Hello,

We are a start-up that finds gas leaks in refineries. We need a tracked inspection robot that patrols outdoors and aims gas instruments from a distance. Our first pilot users are waiting, and we expect to need two robots a year. Our own technicians will look after them on site, so worn pieces must come off with hand tools.

The robot drives on concrete, gravel and wet grass at 3 km/h, climbs 20 degree ramps and turns on the spot. Stubs and cable covers 50 mm high must pass under it. It has to fit through 800 mm gates and into our van, which takes 2.0 m of length, 1.6 m of height and 500 kg. A round lasts four hours, half of it driving. Our chargers give 24 V, and whatever we charge must follow EN 62485-2.

We supply the instruments: a gas camera (2.5 kg), a thermal camera (1.0 kg), a methane laser telescope (124 mm across, 1.1 kg, with a 7 mm fibre lead), a scanner (1.1 kg) and a small video camera. Both large cameras have a 1/4-20 UNC tripod thread with the ISO 1222 pin hole. Please leave a place for one more instrument of 2 kg. Together they must turn 90 degrees to each side at 240 degrees a second, and tilt 50 degrees up and down at 150. Looking level, they must see over a 0.8 m bund wall. They must also come back to the same 150 mm flange at 30 m. The remote operator needs a camera view over the whole robot.

People work around it. It must stop for anyone ahead or behind, within 0.3 m from full speed on level ground, and have an emergency stop. It works outside explosion zones, but must shut itself down when gas reaches 10% of the lower explosive limit. Rain and dust call for IP54.

Kind regards

---

## What the ramp and the turn ask for

My design figure for the mass is 350 kg, but adding up the pieces gives nearer 400 kg, so I take the loads at 400 kg (3.9 kN). On a 20 degree ramp, with 8% rolling resistance, the tracks must pull 3,924 × (0.342 + 0.075) = 1.64 kN. At the 134 mm radius of the drive sprocket that is 110 N m a side.

Turning on the spot is harder. The tracks stand on 586 mm of ground, 564 mm apart. With a friction of 0.8 the scrub moment is 0.8 × 3,924 × 0.586 / 4 = 460 N m, or 815 N a side. With rolling resistance that makes about 130 N m at each sprocket.

## Tracks built from a chain

Four tyres with contact patches of 100 × 80 mm would press on the gravel with 153 kPa at the 500 kg limit. Two tracks press with about 78 kPa on the faces of their pads.

A moulded rubber belt would need a mould for a loop 2.67 m long, and one torn cleat would scrap it. I use a bought double-pitch chain of 70 links a side. Each link carries a laser-cut steel shoe with two bent guide horns and a vulcanised rubber pad. Two M5 screws free a shoe, so a technician changes one at a time. The small pad mould makes 280 pads a year.

Four twin wheels a side hang on trailing arms with rubber torsion springs. A spring gives 34 N m at 11 degrees, which on 85 mm of reach holds 400 N a wheel, or 326 kg in all. The sprung mass is about 345 kg, so the hull sits a millimetre or so low. The arms allow 30 mm of bump. Even then the screw heads under the floor are 61 mm above the ground. The second and third arms have dampers.

## Two motors that don't fit end to end

Each motor with its planetary gearbox is 268 mm long. Two on the axle's line need 536 mm, and the hull is 368 mm wide inside. So each drives through a spur pair of 31 and 50 teeth, with one motor ahead of the axle and the other above it. With the 31:1 gearbox the ratio is 50:1.

The motor gives 950 W at 3,000 rpm, or 3.0 N m. At 90% efficiency that is 135 N m at the sprocket. The wheel turns once a second and moves 22 links of 38.1 mm, which is 3.0 km/h. The peak of 290 N m exceeds the 210 N m at which a track slips.

At that peak the gearbox output carries 290 × 31/50 = 180 N m, and it is good for 200. The tooth force is 290 / 0.0625 = 4.6 kN. Each 35 mm shaft runs in two 6207 bearings 52 mm apart. With chain and gear forces in the worst direction the inner one carries about 9 kN, against a static rating of about 15 kN.

The gear case is milled from aluminium. Its cover sits on the shaft's housing and is dowelled to the case, which sets the gear centres without relying on the welded hull.

## Batteries, and air for them

The electronics may draw 18 A, and driving half the time adds about 165 W. Four hours take about 2.4 kWh. Four 12 V, 85 Ah gel batteries hold 4.1 kWh. A lithium pack would be lighter, but needs its own management and transport approval before the first robot can go out.

Gel batteries vent. For 24 cells EN 62485-2 asks 0.05 × 24 × 8 × 85 / 1,000 = 0.82 m³/h, or 23 cm² each of inlet and outlet. Two cowls each way give 30 cm². A welded bulkhead keeps this air from contactors and controllers. The hull lid parts over the bulkhead, so the mast can stay on when the batteries come out.

The navigation module stands over the batteries, and with the cabinet on it weighs about 72 kg. A hand-cranked hoist lifts it off by its four handles, on 0.9 m slings that hang straight down from a frame supplied with the robot. Cabinet and head put the module's centre of mass ahead of the handles' middle and roughly 0.1 m above their grips. So that the load hangs level and can't tip, the frame's eye must lie over that centre, and well over 0.1 m above the slings' upper ends. The frame has still to be drawn. The slings hang 333 mm from the robot's middle, and the head, left level, reaches 280 mm at most, whichever way it turns. If two handles bear all 706 N, each bends the box's wall with 353 × 0.052 = 18 N m. On two bare spots 16 mm wide that would put about 120 MPa on the 3 mm sheet. A 5 mm strip behind each handle spreads it over 210 mm, which leaves about 30 MPa.

## Aiming at a flange 30 m away

A worm gear with half a degree of play would wander 260 mm at 30 m. I use strain-wave reducers with crossed roller bearings and absolute encoders, 80:1 in pan and 100:1 in tilt. The motors then turn at 3,200 and 2,500 rpm at full slewing speed.

The gas camera and the spare instrument stand about 0.23 m above the tilt axis. Lying flat they would ask 4.5 × 9.81 × 0.23 = 10 N m, and the scanner and shelves bring that to about 15. The telescope and thermal camera hang near the axis and add little. The tilt drive is rated at 23 N m, and its brake holds 0.5 × 100 = 50 N m. Pan has no brake. A lug and two rubber buffers catch it if it overruns its range.

Nine leads run to the head in a segmented carrier with a 34 mm bore. The carrier hangs in a loop, to give them slack for both axes.

## Seeing over the instruments, and into the van

The tilt axis lies 998 mm up, on the electronics cabinet. Tilted, the instruments reach about 1.37 m, so the overview camera must stand higher. Its mast brings the robot to 1.74 m, which a fixed mast would never get into the van. A telescope with a clamp knob takes it down by 420 mm.

## Stopping for people and for gas

Scanners at both ends watch 0.5 m ahead and behind, with switching strips at the bumpers. At 0.84 m/s, 0.17 s of response and braking at 5 m/s² take 0.14 + 0.07 = 0.21 m. A stop cuts all four drives, while computers and cameras stay on. The gas trip is a self-holding relay that also drops the computers and instruments.

## Made two at a time

Nothing but the pads justifies tooling. The hull is laser-cut and folded steel, welded; boxes and lids are folded aluminium. Shafts, hubs and housings are turned, and gear cases and yoke pieces milled. The cabinet is sawn frame profile. The telescope's odd-shaped shell is sintered PA12. Bending asks for plain flanges, and turning keeps most wheel parts round. Motors, gearboxes, chains, bearings, sensors and connectors are bought.

## Putting it together

The hull is welded and painted first, then gets its arms and springs. Motor, gearbox and gear case are joined on the bench and lowered in; the shaft comes from outside and the drive wheel last. Wheels, tracks and batteries follow, then lids, navigation module, mast, cabinet and head. Each service has its own keyed panel connector, so no such plug enters a socket of another service. The M12 plugs at the front scanner and on the pan-tilt head are all alike, so their leads and sockets carry matching numbers.

## Check against the brief

- **Speed:** met, 3.0 km/h.
- **Ramp:** met for torque, 110 of 135 N m; balance and grip on the ramp are to be tested.
- **Turning on the spot:** met for short turns, with 290 N m at the peak. Long turns on rough concrete are to be tested, since 130 of the rated 135 N m leaves little.
- **50 mm obstacles:** met, 61 mm at full bump.
- **Gate and van:** met, with 690 mm of width over the screw heads, 1,724 mm of length and about 1.37 m of height with the mast down.
- **Mass:** met at 350 kg and at 400 kg; to be weighed.
- **Four hours:** met on paper for new, warm batteries, with 2.4 of 4.1 kWh. Cold and aged ones hold less, and are to be tested too.
- **24 V:** met. At 15 A, charging takes a night.
- **EN 62485-2:** met for the area of the openings as drawn, without filters. The outlets lie under the navigation module. Through a window in its tray, gas would collect in the 20 litres of hollow under the box's floor, so the tray is a closed sheet and the gas runs off under it. The airflow is to be tested. The standard also keeps sparks at a distance from the valves. The fuses that link the batteries sit on their poles, so that distance, or a sealed fuse, has to be worked out.
- **Instruments:** the drives give the angles and speeds, and the 2 kg place is there. The cable carrier is to be tested at both ends of travel. The lowest window edge is 918 mm up, which clears the bund wall.
- **150 mm flange at 30 m:** to be tested.
- **View over the robot:** met for deck and tail, with two cameras, but missed for the front bumper and most of the tracks, which the deck and cabinet hide from both. These need cameras of their own. Of the two drawn, one looks forward from about 1.68 m, over instruments and deck, but the 345 mm of tail behind the mast's axis are out of its view. The second looks straight down on them from 1.47 m, behind the mast. All of the tail lies within 18 degrees of its axis, and its view reaches 45. At this end only the mast's foot and the fuse hatch ahead of it stay hidden, behind the beacon shelf.
- **Stopping:** 0.21 m ahead and behind by calculation, to be tested. Cover beside the tracks in a turn is missed, since the scanners watch only ahead and behind. Each side needs one of its own, within the tracks' width; its field and the turning speed have to be worked out. The emergency stop is on the mast.
- **Gas trip:** set to 10%, to be tested. Batteries, main leads and the gas sensor stay live, and the robot stands braked where it tripped. Gas may go on rising there, so the sensor is a flameproof type. Protection for the other live parts is missed, and what they need has to be worked out.
- **IP54:** missed for the battery bay, whose cowls stand open by 7 mm and let dust in. They need filters, and probably more area, since 30 cm² is little above the 23 asked. The rest is to be tested.
- **Hand tools:** met for shoes and pads. The sprocket rings, on eight screws behind a cover, and the road wheels, each held on its axle by a circlip, need only hand tools too, but the track with its guide horns must first be taken off them. Wheel bearings are pressed in, so a wheel is changed complete with its hub. Taking the track off, and changing chain, springs and bushes on site, are to be tried. For the batteries, the hand-cranked hoist has to lift off the navigation module first. Its frame has still to be drawn, and the lift is to be tested.

## Blind sides and live parts

The model below doesn't have the side scanners yet, nor the protection for the parts that stay live after a gas trip, nor the hoist's frame, nor the filters in the battery vents, nor the cameras for the front bumper and tracks. All five hold up its release.

design.py (build123d, millimetres) builds the pieces and their assembly, and ends with product, the parts list, where each made piece names the folder of its shop programs. Part 1 of 7:

FILE: design.py
"""A tracked chassis, a navigation module and a pan-tilt head with gas sensors.
x points to the rear, y to the robot's right, z up."""
import math
from functools import cache

from build123d import *


SIDES = (-1, 1)  # left, right
UP, DOWN, FORE, AFT, LEFT, RIGHT = (0, 0, 1), (0, 0, -1), (-1, 0, 0), (1, 0, 0), (0, -1, 0), (0, 1, 0)
PITCH = {2.5: 0.45, 3: 0.5, 4: 0.7, 5: 0.8, 6: 1, 8: 1.25, 10: 1.5}  # metric coarse
CLINCH = {4: (5.4, 7.9, 2), 5: (6.4, 8.7, 2), 6: (8.7, 11, 4), 8: (10.5, 12.7, 5.5)}  # self-clinching nuts: hole, body, height
CLINCH_SHANK = 2.2
CLEAR = {2.5: 2.9, 3: 3.4, 4: 4.5, 5: 5.5, 6: 6.6, 8: 9, 10: 11}

# Hull
HULL_FRONT, HULL_REAR, HULL_BOTTOM, HULL_TOP = -558, 535, 96, 377
HULL_Y, SIDE_T, PAN_T, PAN_R, GLACIS = 190, 6, 4, 5, 62
HULL_IN, FLOOR_Z = HULL_Y - SIDE_T, HULL_BOTTOM + PAN_T
RIM_T, RIM_OUT, RIM_W, LID_T, LID_SKIRT, SKIRT_FRONT = 6, 14, 22, 3, 52, -290
GASKET_T, GASKET_GAP, LIMITER_D = 2.5, 2, {5: 8, 6: 10}  # steel rings round the screws stop the gaskets at 20 % squeeze
LID_Z = HULL_TOP + RIM_T + GASKET_GAP + LID_T
LID_SCREW_Y = HULL_Y + RIM_OUT / 2
BULKHEAD_X, BULKHEAD_T, CROSS_BAR, LEDGE_W = 232, 3, (217, 253), 48  # the gas-tight wall behind the batteries
LID_SEAM, LID_SEAM_GAP, SEAM_SCREW_IN = sum(CROSS_BAR) / 2, 1, 9  # the lid parts over the bulkhead, so that the mast stays on when the batteries come out
HATCH_T, FUSE_HATCH_X, FUSE_HATCH, FUSE_WAY = 3, 420, (66, 132), (48, 92)  # cover and opening over the main fuses, between navigation box and mast
PANEL_X, PANEL_Z, PANEL_T, PANEL_W = (256, 386), 260, 4, 356
TONGUE_X, TONGUE_Z, TONGUE_W = (395, 447), 346, 100  # the power panel's tongue holds the fuses up under their hatch
BATTERY, BATTERY_MID, POLE_IN, POLE_D, POLE_WELL = (175, 353, 190), -172, 30, 18, 24  # L5 case with sunken posts
STAY_T, STAY_W, STAY_SCREW_Y, BATTERY_PLAY = 10, 40, 12, 0.5  # a post between the batteries and at each end ties the strap to the tray
BATTERY_PITCH = BATTERY[0] + STAY_T + 2 * BATTERY_PLAY
BATTERY_X, STAY_X = [BATTERY_MID + (k - 1.5) * BATTERY_PITCH for k in range(4)], [BATTERY_MID + (k - 2) * BATTERY_PITCH for k in range(5)]
FOAM, FOAM_FITTED = (165, 50, 9), 6  # the pads under the strap press each battery down with about 500 N
TRAY_Z, TRAY_T, TRAY_EDGE, STRAP_T, STRAP_W = 180, 3, 24, 5, 50
BATTERY_TOP, STRAP_X = TRAY_Z + TRAY_T + BATTERY[2], (STAY_X[0] - STAY_T / 2, STAY_X[-1] + STAY_T / 2)
STAY_H = BATTERY[2] + FOAM_FITTED
# EN 62485-2 asks 0.82 m3/h for 24 cells of 85 Ah on boost charge, or 23 cm2 each of inlet and outlet; two cowls give 30
COWL_D, COWL_H, COWL_BORE, COWL_PCD, COWL_X, OUTLET_Y = 100, 18, 60, 80, (-363, 32), 90
GROMMET_HOLE, GLAND_HOLE, REAR_WALL_Z = 28, 20.4, 348
LANES, DECK_LEADS = 17, ((7, 4, 5, 4, 6, 5, 4), (4, 4))  # in each grommet: one lead in the middle, the others round it
RIB_X, RIB_Z, RIB = (-420, 300), 200, (12, 4)  # the ridge along each side: height, thickness
REFLECTOR, REFLECTOR_AT = (64, 20, 6), (66, 299)  # on the front wall: y, z

# Track: double-pitch chain 2060 with a shoe on every link
TRACK_Y, TRACK_W, LINKS, LINK, ROLLER_D, PLATE_H, PLATE_T, CHAIN_IN = 282, 120, 70, 38.1, 11.9, 17, 2.4, 12.7
RISE, WING_L, WING_Y, WING_HOLE, SHOE_SCREW_Y = 14.7, 28.6, 31, 5.2, 21.45  # K1 attachments of ISO 1275; the shoe lies RISE outside the pins
SHOE_T, SHOE_X, HORN_X, HORN_H, HORN_Y, HORN_TAPER = 3, (-14.5, 14.5), 20.5, 26, (14, 22.5), (3, 9)
PAD_H, PAD_FOOT, PAD_LAND, PAD_TOP, PAD_W, PAD_POCKET = 13, 26, 1, 19, 118, 11
SAG_R = 1500

# Running gear
WHEEL_D, WHEEL_W, WHEEL_GAP, RIB_W, WHEEL_X = 174, 106, 48, 24, (-372, -184, 20, 214)
WHEEL_Z, WHEEL_Y = PAD_H + SHOE_T + WHEEL_D / 2, TRACK_Y - WHEEL_W / 2
WING_GAP, WING_DEPTH, LEAD_IN = 66, 10.5, 3  # the treads step down for the chain's attachments and their nuts, and a chamfer leads the horns in
HUB_D, HUB_FACE_D, HUB_FACE_T, AXLE_D, AXLE_COLLAR, WHEEL_BEARING, WHEEL_SEATS = 62, 84, 6, 20, 27, (20, 47, 14), (6, 76)
IDLER_AT, RETURN_AT, RETURN_D, RETURN_BEARING, RETURN_SEATS = (-524.75, 243), (56, 282), 88, (12, 28, 8), (4, 86)
IDLER_BEARING, IDLER_SEATS, IDLER_COLLAR, IDLER_SPIGOT, IDLER_FILLET = (25, 47, 12), (8, 76), (44, 32), 30, 0.4  # the idler bears both runs of the track, 4 kN
JACK_H, JACK_L, JACK_SCREW_L = 19, 44, 80
SEAT_GRIP = 0.02  # bearing seats are N7
DISH_D, DISH_DEPTH, RETURN_RIB = 150, 18, 41.4
PIVOT_Z, ARM_REACH, ARM_W, ARM_T, ARM_Y = 150, 85, 42, 12, 196.5
BUMP, DROOP, WIND_UP = 19, 6, 11  # degrees from the ride height: up to the bump stop, down to the rebound stop, and down to where the spring is slack
PIVOT_X = [x - ARM_REACH for x in WHEEL_X]
ARM_END = (ARM_REACH, WHEEL_Z - PIVOT_Z)
LEVER_END, LEVER_W, DAMPED, DAMPER_FOOT, DAMPER_Y, EYE_W = (62, 100), 24, (1, 2), (184, 32), 212.5, 7.6
DAMPER_SHUT, DAMPER_STROKE, DAMPER_TUBE = 123, 60, (11, 104)  # between the stops its eyes lie 127.4 to 178.3 apart
ARM_TAIL_L, ARM_TAIL_TURN, REBOUND_ALONG = 48, 205, 46  # the tail that meets the rebound stop
PIVOT_D, PIVOT_SQUARE, SQUARE_L, PIVOT_END = 25, 18, 45, 100
PIVOT_SEAT, PIVOT_FLAT, PIVOT_PLAY, ARM_EYE = 30, 13, 0.3, 46  # the shaft's seat goes right through the arm, and its flat clocks it
PIVOT_HEAD = (34, 6)  # it stands on the arm for a 5 mm fillet all round, in which a skid turn makes a stress range of 30 MPa
BOSS_Y, BOSS_D, BOSS_FLANGE, BOSS_PCD, BUSH = (152, 194.5), 35, 58, 47, (25, 28, 16.5)
TORSION_Y, TORSION_W, TORSION_SCREW_Y = (46, 146), 52, (66, 126)
STOP_D, STOP_ALONG, PIN_D, PIN_L, PIN_SPIGOT = 24, 70, 18, ARM_Y + ARM_T - HULL_Y, 12.2  # the pins of the bump stops and dampers
SLIDE_X, SLIDE_H, SLIDE_T, SLIDE_SCREW_X, JACK_X, JACK_Y = (-552, -362), 72, 15, (-468, -418), (-356, -340), 201
TAKE_UP = (6, 42)  # the idler's travel back and forward: 83 mm of chain, so that a pair of links can be taken out
STUD_HOLE, STUD_L = 10.5, 40

# Track drives
DRIVE_AT, TEETH, RING_T, RING_BORE, RING_PCD = (454, 174), 22, 10, 180, 200
RING_R = LINK / 2 / math.sin(math.pi / TEETH)
DISC_D, DRUM_D, DRIVE_BOSS_D, DOME_D, DOME_TOP, DOME_PCD, NOTCHES = 286, 220, 90, (194, 172), 343, 70, 44
SHAFT_D, SHAFT_Y, COLLAR_D, COLLAR_Y = 35, (129, 280), 45, (249, 261)
FLANGE_D, FLANGE_PCD, HUB_WEB, CLAMP_RING = 66, 48, 15, (30, 61, 5)  # six M8 screws clamp the drive wheel to the shaft's flange with 540 N m of friction
KEY, KEY_Y, KEY_SUNK, KEY_DEPTH, KEYWAY_R = (10, 8, 45), 155.5, 5, 3.3, 0.5  # two keys bear 105 MPa at 290 N m; the hardened gear has round corners in its keyways
DRIVE_BEARING, DRIVE_SEATS, HOUSING_D, HOUSING_Y, HOUSING_FLANGE, HOUSING_PCD = (35, 72, 17), (180, 232), 90, (177, 259), 126, 108
MODULE, PINION_Z, GEAR_Z, GEAR_W, GEAR_Y, BACKLASH, GEARBOX_RATIO = 2.5, 31, 50, 25, 149, 0.15, 31
CENTRES = MODULE * (PINION_Z + GEAR_Z) / 2
GEAR_HUB_D, GEAR_HUB_Y, GEAR_NECK_D, GEAR_FILLET, GEAR_HOLES, PINION_BORE = 56, 128, 47, 0.8, (18, 80), 20
GEARBOX_Y, GEARBOX_L, GEARBOX_D, GEARBOX_FLANGE, GEARBOX_PILOT, GEARBOX_PCD = 119, 100, 94, (118, 8), 90, 109  # size 90 with an output flange of ISO 9409-1-50
OUTPUT_D, OUTPUT_PCD, OUTPUT_PILOT, MOTOR_L, MOTOR_PCD = 63, 50, (31.5, 5), 168, 100
CASE_Y, CASE_FLOOR, CASE_R, CASE_ROOM, LUG_R, CASE_BLEND = (139, 176), 146, 72, 67, 9, 11  # round the gear; round the pinion it is as wide as the gearbox's flange
CASE_LUGS, CASE_DOWELS, CASE_DOWEL = ((-55, 55), (128, 46)), (66, 38), (6, 16)  # from the drive shaft toward the motor, and to both sides

# Bumpers
CARRIER_T, CARRIER_R, CARRIER_H, FRONT_BAR, FRONT_BAR_Z, EDGE = 5, 8, 60, (-820, 20, 40, 600), 235, (44, 42, 624)  # bar: x, depth, height, length
REAR_BAR, REAR_BAR_Z, REAR_CARRIER_H, BAR_WALL, BAR_R = (724, 40, 40, 580), 185, 34, 3, 4
STRUT_D, STRUT_R, STRUT_RISE, STRUT_END = 16, 24, 32, (-400, 358)
GUSSET_T, GUSSET_L, GUSSET_SCREW_Z = 3, 110, (340, 326, 312)
REAR_SCREW_Y, DRIVER_HOLE, EDGE_SOCKET_X = (-110, -50, 50, 110), 12, -770
REAR_EDGE, REAR_EDGE_SCREW_Y, EDGE_THREAD, HEAD_HOLE = (30, 30, 510), 240, 14, 11.5  # the switching strip behind the rear bar: depth, height, length

# Navigation module, about the middle of its underside
NAV_X, NAV_Z, NAV_L, NAV_W, NAV_T, NAV_R = -93, 410, 947, 562, 3, 3.5
NAV_SEAM, NAV_H, DECK_T, DECK_R, DECK_SKIRT, NAV_RIM = 35, 190, 5, 6.5, 30, 45
DECK_Z = NAV_Z + NAV_H
NAV_FLOOR = 45  # the box has a floor of its own, so that it lifts off the tray with all its wiring
NAV_HATCH_Z, NAV_HATCH, NAV_WAY = 102, (430, 114), (400, 84)  # cover and opening in the right wall
MOUNT_D, MOUNT_H, MOUNT_AT = 40, 20, (380, 150)
GRIP_D, GRIP_R, GRIP_X, GRIP_SPAN, GRIP_Z, GRIP_OUT, GRIP_RISE = 16, 24, 363, 186, 88, 52, 85
GRIP_STRIP = (210, 40, 5)  # behind the wall at each handle, since a hoist lifts the module by them
LATCH_X, LATCH_FRONT_Y, PUSH_AT, NAV_PLUG_Y, NAV_PLUG_Z = 241, 110, (240, 142), -228, (68, 108)
LINK_PLUG_Y, MAST_PLUG_Y = -245, (75, 110)  # in the rear wall
SCANNER_AT, SCANNER_W, SCANNER_H, SCANNER_SCREWS = (-497, 0, -54), 155, 179, ((-20, 122), (-20, 152))  # the middle of its lower rear edge
SHADE_W, SHADE_KINK, SHADE_L, SHADE_DROP, SHADE_T = 220, -160, 262, 14, 2
POST, POST_R, POST_H, POST_X, POST_Y, FRAME_T, FRAME_OVER = 25, 2, 247, (35, 132), 174, 5, 18
RADIO_AT, IMU_AT, POD_AT, WIND_AT, WIND_POST = (83, -105), (58, 0), (66, 122), (48, 255), (35, 244)
GREY_BOX, GREY_BOX_X, GREY_LID, GREY_PILLAR = (250, 240, 180), 242, 45, 27
GPS_AT, GPS_POST, GPS_PLATE, SNIFFER_AT = (423, -190), (25, 124), ((260, 470), (-270, -130), 8), (400, 200)
DECK_HOLES = ((-118, -195), (400, 60))  # cable ways

# Mast, about its axis at the underside of its foot
MAST_X, FOOT_X, FOOT_T, FOOT_SCREW_X = 505, (-50, 75), 12, (-35, 25)
MAST, MAST_WALL, MAST_H, POLE, POLE_WALL, POLE_Z, MAST_STROKE, POLE_SLOT = 55, 4.5, 582, 45, 5, (432, 1092), 420, 9
DUCT, DUCT_WALL, DUCT_X, BEACON_Z, BEACON_Y, SHELF_PLATE, MAST_PLATE_T = 30, 2, 52, 484, 63, ((-42, 72), 200), 4
ESTOP_Z, DUCT_INLET, DUCT_HOLES = 442, 270, (18, 20)
CLAMP_Z, PIN_Z, MAST_BOSS, SLOT_RUN = 560, 462, (20, 12), MAST_STROKE + 4  # the clamp and the stop screw
TAIL_Z, TAIL_W, TAIL_T, TAIL_END, TAIL_SCANNER_X, TAIL_SHADE, TAIL_SHADE_T = 361, 90, 4, 778, 740, ((632, 668, 830), 97), 3
LIP_EDGE, LIP_GRIP = (32, 13), 12  # the switching strip on the shade's lip, which is the rearmost point: depth and height; how far it is pushed on

# Cabinet, about the middle of its underside
CAB_X, CAB_L, CAB_W, PROFILE, VOID, GROOVE, GROOVE_AT = -397, 315, 450, 30, 16, (6, 5), 10
CAB_FLOOR, CAB_POST, CAB_LID_T, PANEL_SHEET, SPIGOT_L = 5, 107, 5, 2, 16
CAB_LEVELS = (CAB_FLOOR + PROFILE / 2, CAB_FLOOR + CAB_POST + 1.5 * PROFILE, CAB_FLOOR + CAB_POST + 2.5 * PROFILE + GASKET_GAP)
CAB_H = CAB_LEVELS[2] + PROFILE / 2 + CAB_LID_T
CAB_CORNER = ((CAB_L - PROFILE) / 2, (CAB_W - PROFILE) / 2)
HANDLE_D, HANDLE_SPAN, HANDLE_OUT, HANDLE_R, CATCH_Y = 18, 210, 60, 27, 160
SOCKET_HOLE, SOCKET_SCREW = 24, (9.5, 12)  # D-series stage socket: 24 mm hole, screws on a 19 x 24 diagonal
SIDE_SOCKETS = [(x, z) for z in (32, 0) for x in (-90, -57, -24, 9)] + [(x, -32) for x in (-90, -57, -24)]
FRONT_SOCKETS, FRONT_COVER = [(-130, 24), (-170, 24), (-170, -18)], ((75, 188), (0, 47), 4)
# Each service has its own connector: poles, their diameter, and what it carries. A second key, at the service's own angle, lets no other plug in
SERVICES = {"Supply": (2, 2.4, "24 V 20 A supply"), "Charging": (2, 2.4, "24 V 20 A charging"), "Drive": (3, 2.4, "24 V 16 A servo supply"), "Outlet": (3, 1.6, "24 V 3 A outlet"), "Camera": (2, 1.6, "12 V 3 A outlet"),
            "Network": (8, 1, "shielded gigabit Ethernet"), "USB": (4, 1, "shielded USB 2.0"), "Bus": (5, 1, "CAN"), "Serial": (5, 1, "RS232"), "Control": (12, 1, "contactor, enable and CAN"),
            "Scanner": (8, 1, "scanner supply and field outputs"), "Stop": (4, 1, "two-channel stop button"), "Enable": (6, 1, "two-channel stop relay"), "Edge": (2, 1, "switching edge")}
CODE_KEY, CODE_FIRST, CODE_STEP, POLE_PCD, POLE_L = (2, 1.2, 7), 30, 22, 11, 5  # key: width, height, length; degrees from the main key
CABINET_SERVICES = ["Drive", "Bus", "Outlet", "Network", "Network", "Network", "Camera", "Network", "USB", "USB", "USB", "Serial", "Supply", "Enable"]  # counted over the side and the front
SPARE = (7, 10, 11)  # the sockets that wear a cover
LID_PLATE, LID_PLATE_Y = (256, 150, 1.5), 125  # a raised plate on the lid at each side of the riser
CARRIER_D, CARRIER_CUP, CARRIER_BORE, CARRIER_STEP, CLAMP_OUT, CLAMP_Y, CLAMP_LEAN = 42, 41.4, 34, 14, 36, 65, 40

# Pan-tilt unit, about the crossing of its axes
PAN_X, TILT_Z, TILT_POSE, PAN_RANGE, TILT_RANGE, PAN_RATIO, TILT_RATIO = -471, 998, 24, 90, 50, 80, 100
BLOCK, BLOCK_LOW, BLOCK_CHAMFER, PAN_FACE, TILT_FACE = 90, -76, 6, -132, -47
NECK_D, NECK_END, SPIGOT_D, SPIGOT_END, STATOR_D, STATOR_Z = 82, 56, 58, 79, 50, 59  # lengths run inward from the output face
WAVE_D, WAVE_FLANGE, WAVE_SEAT, WAVE_PCD, OUT_PCD, WAVE_END, WAVE_BORE, ROTOR_BORE = 64, 76, 20, 70, 40, 55.5, 19, 26
RISER_FOOT, RISER_FOOT_T, RISER_WEB, RISER_PCD, RISER_BORE = (122, 88), 6, 6, 68, 48
SKIRT_Z, SKIRT_BORE, RISER_SPIGOT, PAN_SEAL, PAN_SEAL_Z, PAN_SEAL_GROOVE = (-24, 4), 76.4, (76, 25), (72, 2.5), -20.5, 3.3  # the skirt laps over the riser and its O-ring
STOP_SLOT, STOP_DEPTH, OVERRUN, TILT_STOP, TILT_STOP_R = 6, 4, 4, (5, 14), 36.5  # a dowel in a curved slot stops the tilt axis so many degrees past its range
# Pan has no brake. A degree past its range a lug in the skirt meets a buffer in the riser, which the 3.8 J of full speed squeeze by 7 mm, with 1.3 kN
LUG_Z, LUG_BORE, LUG_HALF, LUG_CUTTER = (-14.5, 0.5), 58, 22, 10  # its flanks are arcs of the cutter, whose middle stops so many degrees from the lug's
PAN_STOP_R, PAN_TRACK, BUFFER, BUFFER_SPAN = (SKIRT_BORE - LUG_CUTTER) / 2, (12, 15.5), (9, 12), 24  # width and depth of the lug's track, width and height of a buffer, its degrees
TAIL_BEARING, TAIL_SEATS, TAIL_BOSS = (8, 16, 5), (75.5, 80), 22  # the second bearing of each motor shaft, for pan and for tilt
CHEEK_T, CHEEK_R, BRIDGE_Z, BRIDGE_T, YOKE_BEARING = 10, 44, 62, 10, (60, 78, 10)
TRUNNION_Y, BRAKE_D, BRAKE_L, BRAKE_PCD, TAIL_D, ENCODER_D, ENCODER_H = (38, 42, 57), 40, 22, 33, 8, 36, 8
TAIL_FLAT, WAVE_GRIP, WAVE_PLUG = 3.3, 0.04, 42  # the flat that turns the brake disc; the ground seat of the wave generator
CAP_SIZE, CAP_L, CAP_WALL, CAP_ROOM_R, CAP_RELIEF, SERVO_H = 72, 60, 4, 16, 69, 16
COVER_T, PAN_BORE, BLOCK_POCKET_R, LEAD_HOLE = 1.5, 39, 5.5, 5

# Head
SHELF_W, SHELF_D, SHELF_T, SHELF_FLANGE, UPPER_Z, UPPER_IN = 440, 110, 6, 30, 158, 53
SHELF_X, SHELF_Z = 12, BRIDGE_Z + BRIDGE_T
BACK_W, BACK_TOP, ADAPTER, ADAPTER_STEP = 190, 228, (70, 60, 20), (7, 6)
THERMAL_Y, METHANE_Y, UPPER_Y, TRIPOD = 175, -141, 150, 6.35  # 1/4-20 UNC tripod thread
LOCATOR_X, LOCATOR, LOCATOR_PROUD, LONG_LOCATOR = -14, (5, 12), 4.5, (5, 24)  # the pin of ISO 1222 beside each tripod screw
SADDLE, SADDLE_R = (44, 24, 12), 3  # the metal block through the methane housing, on which the telescope is clamped and dowelled
METHANE_R, METHANE_X, METHANE_WALL, LOBE, WINDOW_D, BEZEL_R, BEZEL_T, REAR_CAP_L = 74, (-132, 66), 4, (104, 27), 112, 69, 4, 33
CAP_GROW, METHANE_SEAM = 3.4, 0.8  # the cap stands proud of the shell; a shadow groove runs along the shell's joint
METHANE_Z = SHELF_Z - ADAPTER[2] - METHANE_R - 2
HEAD_SCANNER, HEAD_SCANNER_Z, SCANNER_CAP_H, SCANNER_SEAM = (106, 102, 156), 82, 12, 78


def on(way, *points):
    """Places whose z points along way: out of a face, as a screw's head does."""
    return [Location(Plane(point, z_dir=way)) for point in points]


def grid(xs, ys, zs):
    return [(x, y, z) for x in xs for y in ys for z in zs]


def both(size):
    return (-size, size)


def circle(d, count, z, start=0):
    return [(d / 2 * math.cos(a), d / 2 * math.sin(a), z) for a in (math.radians(start + 360 * k / count) for k in range(count))]


def within(frames, places):
    return [frame * place for frame in frames for place in places]


def outward(side, x, y, z):
    """A place on the left or right side, its z pointing away from the hull."""
    return Location(Plane((x, side * y, z), x_dir=AFT, z_dir=(0, side, 0)))


def upright(side, x, y, z, thickness):
    """A place for a plate whose inner face is y from the middle; both sides use the same plate."""
    return outward(-1, x, y if side < 0 else -y - thickness, z)


FLIP = Rot(180, 0, 0)
NAV = Pos(NAV_X, 0, NAV_Z)
MAST_FOOT = Pos(MAST_X, 0, LID_Z)
CABINET = Pos(CAB_X, 0, DECK_Z)
PAN = Pos(PAN_X, 0, TILT_Z)
HEAD = PAN * Rot(0, -TILT_POSE, 0)
SHELVES = HEAD * Pos(SHELF_X, 0, 0)
JOINTS = [Pos(0, 0, PAN_FACE), outward(1, 0, TILT_FACE, 0)]  # pan, tilt
STATIONS = [(side, x) for side in SIDES for x in PIVOT_X]
DAMPERS = [(side, PIVOT_X[k]) for side in SIDES for k in DAMPED]
PIVOTS = [outward(side, x, 0, PIVOT_Z) for side, x in STATIONS]
WHEELS = [outward(side, x, WHEEL_Y, WHEEL_Z) for side in SIDES for x in WHEEL_X] + [outward(side, IDLER_AT[0], WHEEL_Y, IDLER_AT[1]) for side in SIDES]
ROLLERS = [outward(side, RETURN_AT[0], WHEEL_Y, RETURN_AT[1]) for side in SIDES]
DRIVES = [Location(Plane((DRIVE_AT[0], 0, DRIVE_AT[1]), x_dir=motor, z_dir=(0, side, 0))) for side, motor in zip(SIDES, (FORE, UP))]  # x toward the motor
MOTORS = [drive * Pos(CENTRES, 0, GEARBOX_Y) for drive in DRIVES]
WOUND = [pivot * Rot(0, 0, -side * WIND_UP) for pivot, (side, _) in zip(PIVOTS, STATIONS)]  # shafts and spring cores, turned by the robot's weight
STOP_AT = Vector(STOP_ALONG, (ARM_W + STOP_D) / 2).rotate(Axis.Z, math.degrees(math.atan2(ARM_END[1], ARM_END[0])) + BUMP)
ARM_TAIL = Vector(ARM_TAIL_L, 0).rotate(Axis.Z, ARM_TAIL_TURN)
REBOUND_AT = Vector(REBOUND_ALONG, -(LEVER_W + STOP_D) / 2).rotate(Axis.Z, ARM_TAIL_TURN - DROOP)

# Screws of the chassis
BOSS_SCREWS = on(UP, *circle(BOSS_PCD, 3, HULL_Y, 60))
TORSION_SCREWS = on(DOWN, *[(x, side * y, HULL_BOTTOM) for side, x in STATIONS for y in TORSION_SCREW_Y])
BUMP_STOPS, REBOUND_STOPS = ([outward(side, x + at.X, HULL_Y, PIVOT_Z + at.Y) for side, x in STATIONS] for at in (STOP_AT, REBOUND_AT))
DAMPER_FEET = [outward(side, x + DAMPER_FOOT[0], HULL_Y, PIVOT_Z + DAMPER_FOOT[1]) for side, x in DAMPERS]
DAMPER_HEADS = [outward(side, x + LEVER_END[0], ARM_Y + ARM_T, PIVOT_Z + LEVER_END[1]) for side, x in DAMPERS]
SLIDE_STUDS = [outward(side, x, HULL_Y, IDLER_AT[1]) for side in SIDES for x in SLIDE_SCREW_X]
JACKS = [outward(side, sum(JACK_X) / 2, HULL_Y, IDLER_AT[1]) for side in SIDES]
JACK_SCREWS = on(UP, *grid([0], both(14), [JACK_H]))
ROLLER_SCREWS = [place * Pos(0, 0, HULL_IN - WHEEL_Y) * FLIP for place in ROLLERS]
HOUSING_SCREWS = on(UP, *circle(HOUSING_PCD, 8, HULL_Y + 10, 22.5))
BRACKET_SCREWS = on(UP, *[(x, s * y, HULL_Y) for x, y in CASE_LUGS for s in SIDES])
DOWEL_HOLES = on(UP, *grid(CASE_DOWELS[:1], both(CASE_DOWELS[1]), [HULL_IN]))
GEARBOX_SCREWS = on(DOWN, *circle(GEARBOX_PCD, 8, -GEARBOX_FLANGE[1], 22.5))
PINION_SCREWS = on(UP, *circle(OUTPUT_PCD, 8, GEAR_W))
FLANGE_SCREWS = on(UP, *circle(FLANGE_PCD, 6, SHAFT_Y[1] + HUB_WEB + CLAMP_RING[2]))
MOTOR_SCREWS = on(DOWN, *circle(MOTOR_PCD, 4, -GEARBOX_L - 10, 45))
RING_SCREWS = on(UP, *circle(RING_PCD, 8, (WHEEL_W + RING_T) / 2))
DOME_SCREWS = on(UP, *circle(DOME_PCD, 12, DOME_TOP - WHEEL_Y))
SHOE_SCREWS = on(UP, *grid([0], both(SHOE_SCREW_Y), [RISE + SHOE_T]))
TRAY_SCREWS = on(UP, *grid(PIVOT_X, both(TORSION_SCREW_Y[1] - 30), [TRAY_Z + TRAY_T]))
STAYS = [Pos(x, 0, TRAY_Z + TRAY_T) for x in STAY_X]
STAY_SCREWS, STRAP_SCREWS = (on(way, *grid([0], both(STAY_SCREW_Y), [z])) for way, z in ((DOWN, -TRAY_T), (UP, STAY_H + STRAP_T)))
PANEL_SCREWS = on(UP, *grid([PANEL_X[0] + 12], (-55, 0, 55), [PANEL_Z + PANEL_T]))
LID_SCREWS = on(UP, *grid((-540, -340, -140, 60, 360), both(LID_SCREW_Y), [LID_Z]), *grid([HULL_FRONT - RIM_OUT / 2], both(120), [LID_Z]),
                *grid([LID_SEAM + x for x in both(SEAM_SCREW_IN)], both(65) + both(LID_SCREW_Y), [LID_Z]))
FUSE_HATCH_AT = Pos(FUSE_HATCH_X, 0, LID_Z)
FUSE_HATCH_SCREWS = on(UP, *grid(both(20), both((FUSE_HATCH[1] + FUSE_WAY[1]) / 4), [GASKET_GAP + HATCH_T]))
FOOT_SCREWS = on(UP, *grid(FOOT_SCREW_X, both(LID_SCREW_Y), [FOOT_T]))
BULKHEAD_GLANDS = on(AFT, *grid([BULKHEAD_X + BULKHEAD_T], (-105, -70), [362]))  # plus, minus
INLETS, OUTLETS = on(UP, *grid(COWL_X, [0], [FLOOR_Z])), on(UP, *grid(COWL_X, [OUTLET_Y], [LID_Z]))
COWL_SCREWS = on(DOWN, *circle(COWL_PCD, 3, 0, 90))
INLET_SCREWS, OUTLET_SCREWS = within(INLETS, within([Pos(0, 0, -PAN_T)], COWL_SCREWS)), within(OUTLETS, within([Pos(0, 0, -LID_T)], COWL_SCREWS))
HULL_SOCKETS = on(AFT, *grid([HULL_REAR], (-162, -128), [REAR_WALL_Z]))  # supply, control
ISOLATOR, CHARGE_SOCKET, RELEASE, *BREAKERS = on(AFT, *grid([HULL_REAR], (-82, 130, 164, 64, 96), [REAR_WALL_Z]))
VENT = on(AFT, (HULL_REAR, -162, 300))[0]
EDGE_SOCKET = outward(-1, EDGE_SOCKET_X, HULL_Y, FRONT_BAR_Z - 10)
FRONT_SCREWS = on(FORE, *grid([HULL_FRONT - CARRIER_T], (-150, -50, 50, 150), [FRONT_BAR_Z - 28]))  # under the bar, where a driver reaches them
REAR_SCREWS = on(AFT, *grid([HULL_REAR + CARRIER_T], REAR_SCREW_Y, [REAR_BAR_Z]))
STRUT_SCREWS = [outward(side, STRUT_END[0], HULL_Y + GUSSET_T + STRUT_D, STRUT_END[1]) for side in SIDES]
GUSSET_SCREWS = [outward(side, STRUT_END[0], HULL_Y + GUSSET_T, z) for side in SIDES for z in GUSSET_SCREW_Z]
EDGE_SCREWS = on(AFT, *grid([FRONT_BAR[0] - FRONT_BAR[1] / 2 + BAR_WALL], (-260, 0, 260), [FRONT_BAR_Z]))
REAR_EDGE_SCREWS = on(FORE, *grid([REAR_BAR[0] + REAR_BAR[1] / 2 - BAR_WALL], (0, *both(REAR_EDGE_SCREW_Y)), [REAR_BAR_Z]))
TAIL_SCREWS = on(AFT, *grid([HULL_REAR + TAIL_T], both(28), [TAIL_Z - 35]))
TAIL_SHADE_SCREWS = on(UP, *grid([TAIL_SHADE[0][0] + 12], both(28), [TAIL_Z + TAIL_SHADE_T]))
TAIL_SCANNER_SCREWS = on(DOWN, (20, 20, -TAIL_T), (-20, -20, -TAIL_T))

ON_PANEL = PANEL_Z + PANEL_T
CONTROLLER, CONTROLLERS = (104, 108, 36, 9), [Pos(324, y, ON_PANEL) for y in both(121)]
CONTACTOR, CONTACTORS = (50, 32, 62, 0), [Pos(x, 0, ON_PANEL) * Rot(0, 0, 90) for x in (332, 370)]
FUSE, FUSE_AT, BRANCH_FUSE_AT = (70, 20, 26, 0), *(Pos(FUSE_HATCH_X + x, 0, TONGUE_Z + PANEL_T) * Rot(0, 0, 90) for x in both(13))
SAFETY, SAFETY_AT = (110, 90, 45, 0), Pos(40, 185, NAV_FLOOR)
RELAY, RELAY_AT = (50, 32, 40, 0), Pos(160, 90, NAV_FLOOR)
NAV_PC, NAV_PC_AT = (240, 190, 75, 14), Pos(-215, 10, NAV_FLOOR)
RECEIVER, RECEIVER_AT = (150, 110, 45, 0), Pos(20, 50, NAV_FLOOR)
NAV_SWITCH, NAV_SWITCH_AT = (150, 90, 35, 0), Pos(-125, 185, NAV_FLOOR)
CONVERTER, CONVERTERS = (130, 80, 40, 7), [Pos(320, y, NAV_FLOOR) for y in (-50, 70)]
STOP_RELAY, STOP_RELAY_AT = (30, 38, 85, 0), Pos(106, -143, CAB_FLOOR) * Rot(0, 0, 90)
PC, PC_AT = (180, 110, 60, 9), Pos(0, 115, CAB_FLOOR)
DETECTOR, DETECTOR_AT = (180, 96, 85, 0), Pos(0, 0, CAB_FLOOR)
SWITCH, SWITCH_AT = (90, 55, 28, 0), Pos(58, -90, CAB_FLOOR)
USB_HUB, USB_HUBS = (60, 35, 20, 0), [Pos(x, -152, CAB_FLOOR) for x in both(45)]
RADIO, IMU, SNIFFER = (90, 105, 33, 0), (40, 50, 30, 0), (50, 50, 90, 0)
LOGGER = (190, 150, 70, 9)
UNIT_FOOT, UNIT_FOOT_T = 10, 2
BOARD_T, BOARD_R, STANDOFF_H = 1.6, 2, 10
STOP_BOARD, STOP_BOARD_AT = (64, 80), Pos(160, 190, NAV_FLOOR + STANDOFF_H)
STOP_TERMINALS = [(-24, -18), (-24, 0), (-24, 18), (24, -14), (24, 14)]  # supply, power relay, safety controller, gas sensor, start button
FUSE_TERMINALS = [(-42, 0)] + [(x, y) for y in (29, -29) for x in (-26, -9, 9, 26)]  # supply, then the outputs
TERMINAL_Z = 10  # upright headers: the leads are plugged in from above
FUSE_BOARD, FUSE_BOARD_AT = (96, 70), Pos(-66, -90, CAB_FLOOR + STANDOFF_H)


def unit_screws(size):
    return on(UP, *grid(both((size[0] + UNIT_FOOT) / 2), both(size[1] / 2 - 12) if size[0] > 150 else [0], [UNIT_FOOT_T]))


def board_screws(size):
    return on(UP, *grid(both(size[0] / 2 - 5), both(size[1] / 2 - 5), [BOARD_T]))


POWER_UNIT_SCREWS = within(CONTROLLERS, unit_screws(CONTROLLER)) + within(CONTACTORS, unit_screws(CONTACTOR)) + within([FUSE_AT, BRANCH_FUSE_AT], unit_screws(FUSE))
BOARD_SCREWS = within([NAV * STOP_BOARD_AT], board_screws(STOP_BOARD)) + within([CABINET * FUSE_BOARD_AT], board_screws(FUSE_BOARD))


def nav_side(side, x, z):
    """A place on a side wall of the navigation box, its y pointing up."""
    return Location(Plane((x, side * NAV_W / 2, z), x_dir=(-side, 0, 0), z_dir=(0, side, 0)))


def nav_front(y, z):
    return Location(Plane((-NAV_L / 2, y, z), x_dir=LEFT, z_dir=FORE))


def nav_rear(y, z):
    return Location(Plane((NAV_L / 2, y, z), x_dir=RIGHT, z_dir=AFT))


# Fittings and screws of the navigation module and the mast
MOUNTS = [Pos(x, y, 0) for x in both(MOUNT_AT[0]) for y in both(MOUNT_AT[1])]
LATCHES = [nav_side(side, x, NAV_SEAM) for side in SIDES for x in both(LATCH_X)] + [nav_front(y, NAV_SEAM) for y in both(LATCH_FRONT_Y)]
LATCH_SCREWS, CATCH_SCREWS = on(UP, *grid(both(15), [-19], [2])), on(UP, *grid(both(15), [17], [2]))
GRIPS = [nav_side(side, x, GRIP_Z) for side in SIDES for x in both(GRIP_X)]
GRIP_SCREWS = on(DOWN, *grid(both(GRIP_SPAN / 2), [0], [-NAV_T - GRIP_STRIP[2]]))
PUSH_BUTTONS = [nav_side(-1, x, PUSH_AT[1]) for x in both(PUSH_AT[0])]  # start, and reset
NAV_LINKS = {"front scanner": ("Scanner", nav_front(NAV_PLUG_Y, NAV_PLUG_Z[0])), "front data": ("Network", nav_front(NAV_PLUG_Y, NAV_PLUG_Z[1])), "bumper": ("Edge", nav_front(-NAV_PLUG_Y, NAV_PLUG_Z[0])),
             "supply": ("Supply", nav_rear(LINK_PLUG_Y, NAV_PLUG_Z[0])), "control": ("Control", nav_rear(LINK_PLUG_Y, NAV_PLUG_Z[1])), "stop button": ("Stop", nav_rear(-MAST_PLUG_Y[0], NAV_PLUG_Z[1])),
             "rear scanner": ("Scanner", nav_rear(-MAST_PLUG_Y[0], NAV_PLUG_Z[0])), "rear data": ("Network", nav_rear(-MAST_PLUG_Y[1], NAV_PLUG_Z[0])),
             "rear edges": ("Edge", nav_rear(-MAST_PLUG_Y[1], NAV_PLUG_Z[1])), "beacons": ("Outlet", nav_rear(MAST_PLUG_Y[0], NAV_PLUG_Z[1])), "mast head": ("Outlet", nav_rear(MAST_PLUG_Y[1], NAV_PLUG_Z[1]))}
NAV_SERVICES, NAV_SOCKETS = (list(column) for column in zip(*NAV_LINKS.values()))
NAV_HATCH_AT = nav_side(1, 0, NAV_HATCH_Z)
NAV_HATCH_SCREWS = on(UP, *grid(range(-200, 201, 100), both((NAV_HATCH[1] + NAV_WAY[1]) / 4), [GASKET_GAP + HATCH_T]))
SOCKET_SCREWS = on(UP, (-SOCKET_SCREW[0], SOCKET_SCREW[1], 3), (SOCKET_SCREW[0], -SOCKET_SCREW[1], 3))
SCANNER = Pos(*SCANNER_AT)
FORK_SCREWS = on(FORE, *grid([-NAV_L / 2 - NAV_T], both(50), [SCANNER_AT[2] + 137]))
SCANNER_SIDE_SCREWS = [outward(side, x, SCANNER_W / 2 + NAV_T, z) for side in SIDES for x, z in SCANNER_SCREWS]
SHADE_SCREWS = on(UP, *grid((-75, -15), both(60), [SCANNER_H + SHADE_T]))
DECK_SCREWS = on(UP, *grid((-110, 200, 340), [NAV_W / 2 - 22], [NAV_H]), *grid((-110, 200), [22 - NAV_W / 2], [NAV_H]), *grid([-430], both(NAV_W / 2 - 22), [NAV_H]), (NAV_L / 2 - 22, -60, NAV_H))
POSTS = [Pos(x, y, NAV_H) for x in POST_X for y in both(POST_Y)]
FRAME_Z = NAV_H + POST_H + FRAME_T
POST_ENDS = [Pos(0, 0, -DECK_T) * FLIP, Pos(0, 0, POST_H + FRAME_T)]
RADIO_PLACE, IMU_PLACE, POD_PLACE = (Pos(*at, FRAME_Z) for at in (RADIO_AT, IMU_AT, POD_AT))
WIND_PLACE, SNIFFER_PLACE, GREY_BOX_PLACE = Pos(*WIND_AT, NAV_H), Pos(*SNIFFER_AT, NAV_H), Pos(GREY_BOX_X, 0, NAV_H)
DECK_UNIT_SCREWS = within([RADIO_PLACE], unit_screws(RADIO)) + within([IMU_PLACE], unit_screws(IMU)) + within([SNIFFER_PLACE], unit_screws(SNIFFER))
GPS_PLACE = Pos(*GPS_AT, NAV_H + GPS_PLATE[2])
GPS_SCREWS = on(UP, *grid((GPS_PLATE[0][0] + 14, GPS_PLATE[0][1] - 100), (GPS_PLATE[1][0] + 40, GPS_PLATE[1][1] - 14), [NAV_H + GPS_PLATE[2]]))
GREY_BOX_SCREWS = within([Pos(0, 0, 4)], unit_screws(LOGGER))
GREY_LID_SCREWS = on(UP, *grid(both(GREY_BOX[0] / 2 - 11), both(GREY_BOX[1] / 2 - 11), [GREY_BOX[2] - 4]))
BEACONS = [Pos(0, y, BEACON_Z + MAST_PLATE_T) for y in both(BEACON_Y)]
BEACON_SCREWS = on(DOWN, *grid(both(20), [0], [-MAST_PLATE_T]))
ESTOP = Location(Plane((-MAST / 2, 0, ESTOP_Z), x_dir=LEFT, z_dir=FORE))
ESTOP_SCREWS = on(UP, *grid([0], both(27), [4]))
MAST_HEAD_SCREWS = on(DOWN, *grid(both(34), both(34), [-MAST_PLATE_T]))
TAIL_VIEW, TAIL_VIEW_SCREWS = Pos(78, 0, 0), on(UP, *grid([0], both(24), [3]))  # the second camera, far enough back to see past the beacon shelf

# Fittings and screws of the cabinet
CABINET_SCREWS = on(UP, *grid(both(112), both(176), [CAB_FLOOR]))
FLOOR_SCREWS = on(DOWN, *grid(both(CAB_CORNER[0]), both(140), [0]))
CAB_LID_SCREWS = on(UP, *grid(both(CAB_CORNER[0]), (-110, 110), [CAB_H]))
PANEL_MID, PANEL_OUT = (CAB_LEVELS[0] + CAB_LEVELS[1]) / 2, GROOVE_AT - PANEL_SHEET / 2
SIDE_PANELS = [Location(Plane((0, side * (CAB_CORNER[1] + PANEL_OUT), PANEL_MID), x_dir=(-side, 0, 0), z_dir=(0, side, 0))) for side in SIDES]
END_PANELS = [Location(Plane((end * (CAB_CORNER[0] + PANEL_OUT), 0, PANEL_MID), x_dir=(0, end, 0), z_dir=(end, 0, 0))) for end in SIDES]
FIBRE_GLAND, FIBRE_D = Pos(140, -26, PANEL_SHEET), 7
SIDE_SOCKET_PLACES = [Pos(x, z, PANEL_SHEET) for x, z in SIDE_SOCKETS]
FRONT_SOCKET_PLACES = [Pos(-y, z, PANEL_SHEET) for y, z in FRONT_SOCKETS]
HANDLES = [outward(side, 0, CAB_W / 2, CAB_LEVELS[1]) for side in SIDES]
HANDLE_SCREWS = on(DOWN, *grid(both(HANDLE_SPAN / 2), [0], [-PROFILE]))
LID_CATCHES = [Location(Plane((-CAB_L / 2, y, sum(CAB_LEVELS[1:]) / 2), x_dir=LEFT, z_dir=FORE)) for y in both(CATCH_Y)]
LID_CATCH_SCREWS = on(UP, *grid([0], both((PROFILE + GASKET_GAP) / 2), [4]))
LOWER_CLAMP = Location(Plane((-CAB_L / 2, CLAMP_Y, CAB_LEVELS[1]), x_dir=LEFT, z_dir=FORE))
CLAMP_SCREWS = on(UP, *grid(both(42), [0], [5]))
RISER = Pos(PAN_X - CAB_X, 0, CAB_H)
RISER_H = TILT_Z + PAN_FACE - DECK_Z - CAB_H - RISER_FOOT_T
RISER_SCREWS = on(DOWN, *circle(RISER_PCD, 4, 0))
RISER_FOOT_SCREWS = on(DOWN, *grid(both(47), both(32), [-CAB_LID_T]))  # from under the lid, since the block stands over them

# Screws of the pan-tilt unit and the head
WAVE_SCREWS = on(DOWN, *circle(WAVE_PCD, 6, WAVE_SEAT - 7))
SKIRT_SCREWS = on(DOWN, *circle(WAVE_PCD, 6, SKIRT_Z[1]))
OUTPUT_SCREWS = on(DOWN, *circle(OUT_PCD, 6, -RISER_WEB))
BLOCK_COVER_SCREWS = on(FORE, *grid([-BLOCK / 2 - COVER_T], both(38), (30, -56)))
BRAKE_Z = TRUNNION_Y[1] - TILT_FACE
BRAKE_SCREWS = on(UP, *circle(BRAKE_PCD, 3, BRAKE_L - 5, 90))
ENCODER_Z = (SPIGOT_END + 2.5, BRAKE_Z + BRAKE_L)
ENCODER_SCREWS = on(UP, *grid(both(13), [0], [ENCODER_H - 1]))
CHEEK_Y = -TILT_FACE + CHEEK_T / 2
BRIDGE_SCREWS = on(UP, *grid(both(28), both(CHEEK_Y), [BRIDGE_Z + BRIDGE_T - 5.5]))
CAP = outward(1, 0, -TILT_FACE + CHEEK_T, 0)
CAP_SCREWS = on(UP, *grid(both(CAP_SIZE / 2 - 5), both(CAP_SIZE / 2 - 5), [CAP_L - 6]))
SERVO_SCREWS = on(DOWN, *grid(both(20), [0], [CAP_L - CAP_WALL - SERVO_H]))
CAP_SOCKETS, CAP_SOCKET_H = [Location(Plane((-CAP_SIZE / 2, y, 38), z_dir=FORE)) for y in both(12.5)], 12
UPPER_CLAMP = Location(Plane((CAP_SIZE / 2, 0, CAP_L / 2), x_dir=RIGHT, z_dir=AFT))
UPPER_CLAMP_SCREWS = on(UP, *grid(both(21), [0], [5]))
SHELF_SCREWS = on(UP, *grid(both(32), both(36), [SHELF_Z + SHELF_T]))
BACK_X = SHELF_D / 2 - SHELF_T
BACK_SCREWS = on(AFT, *grid([SHELF_D / 2], both(75), [SHELF_Z + 19]))
UPPER_SCREWS = on(AFT, *grid([SHELF_D / 2], (-85, -65, 65, 85), [UPPER_Z - 19]))
HEAD_SCANNER_AT = Pos(BACK_X - SHELF_T, 0, HEAD_SCANNER_Z)
HEAD_SCANNER_SCREWS = on(AFT, *grid([SHELF_T], both(36), (90, 130)))
VIDEO_AT = Pos(-SHELF_D / 2, 0, SHELF_Z + SHELF_T)
VIDEO_SCREWS = on(UP, *grid([7], both(24), [3]))
ADAPTERS = [Pos(0, y, SHELF_Z) * FLIP for y in (THERMAL_Y, METHANE_Y)] + [Pos(0, y, UPPER_Z) for y in (UPPER_Y, -UPPER_Y)]
ADAPTER_SCREWS = on(DOWN, *grid(both(24), [0], [-SHELF_T]))
METHANE = Pos(0, METHANE_Y, METHANE_Z)
BEZEL_SCREWS = on(FORE, *[(METHANE_X[0] - BEZEL_T, y, z) for y, z, _ in circle(2 * BEZEL_R - 12, 8, 0, 22.5)], *grid([METHANE_X[0] - BEZEL_T], [13 - LOBE[0]], both(14)))
REAR_CAP_SCREWS = on(AFT, *[(METHANE_X[1] + METHANE_WALL, y, z) for y, z, _ in circle(2 * METHANE_R - 18, 4, 0, 45)])
CAP_SIDE_SCREW = on(LEFT, (METHANE_X[1] - 20, -LOBE[0] - CAP_GROW, 11))


# ---------------------------------------------------------------- features that many pieces share

CUT = Mode.SUBTRACT


def block(x, y, z, mode=Mode.ADD, r=0, about=Axis.Z):
    """A box between two values on each axis, with the edges along one axis rounded."""
    box = Solid.make_box(*(abs(b - a) for a, b in (x, y, z)), Plane((min(x), min(y), min(z))))
    add(box.fillet(r, box.edges().filter_by(about)) if r else box, mode=mode)


def peg(d, length, at=(0, 0, 0), way=UP, mode=Mode.ADD):
    add(Solid.make_cylinder(d / 2, length, Plane(at, z_dir=way)), mode=mode)


def holes(places, d, depth, start=0):
    """Holes under the given places, from start to depth below each."""
    add([Solid.make_cylinder(d / 2, depth - start, Plane((0, 0, -depth))).moved(place) for place in places], mode=CUT)


def countersunk(places, d, depth):
    holes(places, CLEAR[d], depth)
    add([Solid.make_cone(0, 1.15 * d, 1.15 * d, Plane((0, 0, -1.15 * d))).moved(place) for place in places], mode=CUT)


def tapped(places, d, start, length):
    """Blind threads that begin start below each place, with the tap drill's hole and point under them."""
    core, end = (d - PITCH[d]) / 2, start + length + 2.5 * PITCH[d]
    outline = [(0, -start), (d / 2, -start), (d / 2, -start - length), (core, -start - length), (core, -end), (0, -end - 0.6 * core)]
    hole = Solid.revolve(Face(Wire.make_polygon([(r, 0, z) for r, z in outline])), 360, Axis.Z)
    add([hole.moved(place) for place in places], mode=CUT)


def section(points, plane=Plane.XZ):
    return plane * Face(Wire.make_polygon(points))


def strip(points, t, r, plane):
    """The section of a bent sheet: one face runs through the points, the metal lies to their left."""
    points = [Vector(p) for p in points]
    ways = [(b - a).normalized() for a, b in zip(points, points[1:])]
    left = [Vector(-w.Y, w.X) for w in ways]
    other = [p + (a + b) * (t / (1 + a.dot(b))) for p, a, b in zip(points, left[:1] + left, left + left[-1:])]
    face = Face(Wire.make_polygon(points + other[::-1]))
    for k, (a, b) in enumerate(zip(ways, ways[1:]), 1):
        outer, inner = (points[k], other[k]) if a.cross(b).Z > 0 else (other[k], points[k])
        for corner, radius in ((outer, r + t), (inner, r)):
            face = face.fillet_2d(radius, [face.vertices().sort_by_distance(corner)[0]])
    return plane * face


def channel(width, base, top, t, r, plane):
    """The section of a U whose outer face lies at base and whose legs reach to top."""
    points = [(-width / 2, top), (-width / 2, base), (width / 2, base), (width / 2, top)]
    return strip(points if top > base else points[::-1], t, r, plane)


def tray(length, width, base, top, t, r):
    """A sheet with four flanges; the long ones close the corners."""
    extrude(channel(width, base, top, t, r, Plane.YZ), length / 2 - r - t, both=True)
    extrude(channel(length, base, top, t, r, Plane.XZ), width / 2 - r - t, both=True)
    wall = (base + math.copysign(r + t, top - base), top)
    for s in SIDES:
        block(both(length / 2), (s * width / 2, s * (width / 2 - t)), wall)
        block((s * length / 2, s * (length / 2 - t)), both(width / 2 - t - 0.4), wall)

def box_tube(w, h, wall, z, r=0):
    block(both(w / 2), both(h / 2), z, r=r)
    block(both(w / 2 - wall), both(h / 2 - wall), z, CUT, r=max(r - wall, 0))


def bent_rod(points, d, r):
    """A rod through the given corners."""
    with BuildPart() as rod:
        with BuildLine() as path:
            FilletPolyline(*points, radius=r)
        with BuildSketch(Plane(points[0], z_dir=Vector(points[1]) - Vector(points[0]))):
            Circle(d / 2)
        sweep(path=path.wire())
    return rod.part


def arc_slot(r, middle, half, width, z):
    """The outline of a slot round the z axis, from half degrees before the middle to half after it."""
    return Face(Edge.make_circle(r, Plane.XY.offset(z), start_angle=middle - half, end_angle=middle + half).offset_2d(width / 2))


def curved_slot(r, middle, half, width, z):
    extrude(arc_slot(r, middle, half, width, z[0]), z[1] - z[0], dir=UP, mode=CUT)


def cover_plate(size, z, mode=Mode.ADD):
    block(both(size[0] / 2), both(size[1] / 2), z, mode, r=5)


def opening(place, size, depth):
    """The way that a hatch covers."""
    with Locations(place):
        cover_plate(size, (-depth, 0), CUT)


def hatch(size, screws):
    with BuildPart() as cover:
        cover_plate(size, (GASKET_GAP, GASKET_GAP + HATCH_T))
        holes(screws, CLEAR[5], HATCH_T)
    return cover.part


def hatch_gasket(size, way, screws):
    z = ((GASKET_GAP - GASKET_T) / 2, (GASKET_GAP + GASKET_T) / 2)
    with BuildPart() as gasket:
        cover_plate(size, z)
        cover_plate(way, z, CUT)
        holes(screws, LIMITER_D[5] + 0.2, HATCH_T + GASKET_T)
    return gasket.part


def turned(*points):
    """A plain round piece from its half section: (diameter, z) all round."""
    with BuildPart() as piece:
        revolve(section([(d / 2, z) for d, z in points]), Axis.Z)
    return piece.part


# ---------------------------------------------------------------- standard parts

CAP_HEAD = {2.5: (4.5, 2), 3: (5.5, 2.5), 4: (7, 3), 5: (8.5, 4), 6: (10, 5), 8: (13, 6), 10: (16, 8)}  # head, key
BUTTON_HEAD = {3: (5.7, 1.65, 2), 4: (7.6, 2.2, 2.5), 5: (9.5, 2.75, 3), 6: (10.5, 3.3, 4), 8: (14, 4.4, 5), 10: (17.5, 5.5, 6)}
HEX_HEAD = {8: (13, 5.3), 10: (16, 6.4)}


def hexagon(across, z, height, mode=Mode.ADD):
    extrude(section([p[:2] for p in circle(across / math.cos(math.pi / 6), 6, 0)], Plane.XY.offset(z)), height, dir=UP, mode=mode)


@cache
def make_screw(standard, d, length):
    with BuildPart() as screw:
        peg(d, length, way=DOWN)
        if standard == "ISO4762":
            peg(CAP_HEAD[d][0], d)
            hexagon(CAP_HEAD[d][1], 0.45 * d, d, CUT)
        elif standard == "ISO7380":
            head, height, key = BUTTON_HEAD[d]
            revolve(section([(0, 0), (head / 2, 0), (head / 2, 0.15 * height), (0.4 * head, 0.6 * height), (0.22 * head, height), (0, height)]), Axis.Z)
            hexagon(key, 0.4 * height, d, CUT)
        elif standard == "ISO10642":
            revolve(section([(0, 0), (1.12 * d, 0), (d / 2, -0.62 * d), (0, -0.62 * d)]), Axis.Z)
            hexagon(BUTTON_HEAD[d][2], -0.45 * d, d, CUT)
        elif standard == "ISO4017":
            hexagon(HEX_HEAD[d][0], 0, HEX_HEAD[d][1])
        else:  # pan head, cross recess
            revolve(section([(0, 0), (0.95 * d, 0), (0.95 * d, 0.45 * d), (0.62 * d, 0.83 * d), (0, 0.83 * d)]), Axis.Z)
            block(both(0.45 * d), both(0.3), (0.4 * d, d), CUT)
            block(both(0.3), both(0.45 * d), (0.4 * d, d), CUT)
    return screw.part


def make_ring(bore, outside, height):
    """A washer, sleeve or bearing ring."""
    return turned((bore, 0), (outside, 0), (outside, height), (bore, height))


def make_inner_ring(bore, outside, width):
    race = bore + 0.32 * (outside - bore)
    return turned((bore + 1, 0), (race, 0), (race, width), (bore + 1, width), (bore, width - 0.5), (bore, 0.5))


def make_outer_ring(bore, outside, width):
    """With its balls and seals, which stand back from the faces."""
    inner, race = bore + 0.32 * (outside - bore) + 0.1, outside - 0.3 * (outside - bore)
    return turned((inner, 0.3), (race, 0.3), (race, 0), (outside - 1, 0), (outside, 0.5), (outside, width - 0.5), (outside - 1, width), (race, width), (race, width - 0.3), (inner, width - 0.3))


def make_nut(d, across, height):
    with BuildPart() as nut:
        hexagon(across, 0, height)
        peg(d, height, mode=CUT)
    return nut.part


def make_lock_nut(d, across, metal, height):
    with BuildPart() as nut:
        hexagon(across, 0, metal)
        peg(0.94 * across, height)
        peg(d, height, mode=CUT)
    return nut.part


def make_clinch_nut(d):
    hole, body, height = CLINCH[d]
    return turned((d, -CLINCH_SHANK), (hole + 0.06, -CLINCH_SHANK), (hole + 0.06, 0), (body, 0), (body, height), (d, height))


def make_dowel(d, length):
    return turned((0, 0), (0.8 * d, 0), (d, 0.1 * d), (d, length - 0.1 * d), (0.8 * d, length), (0, length))
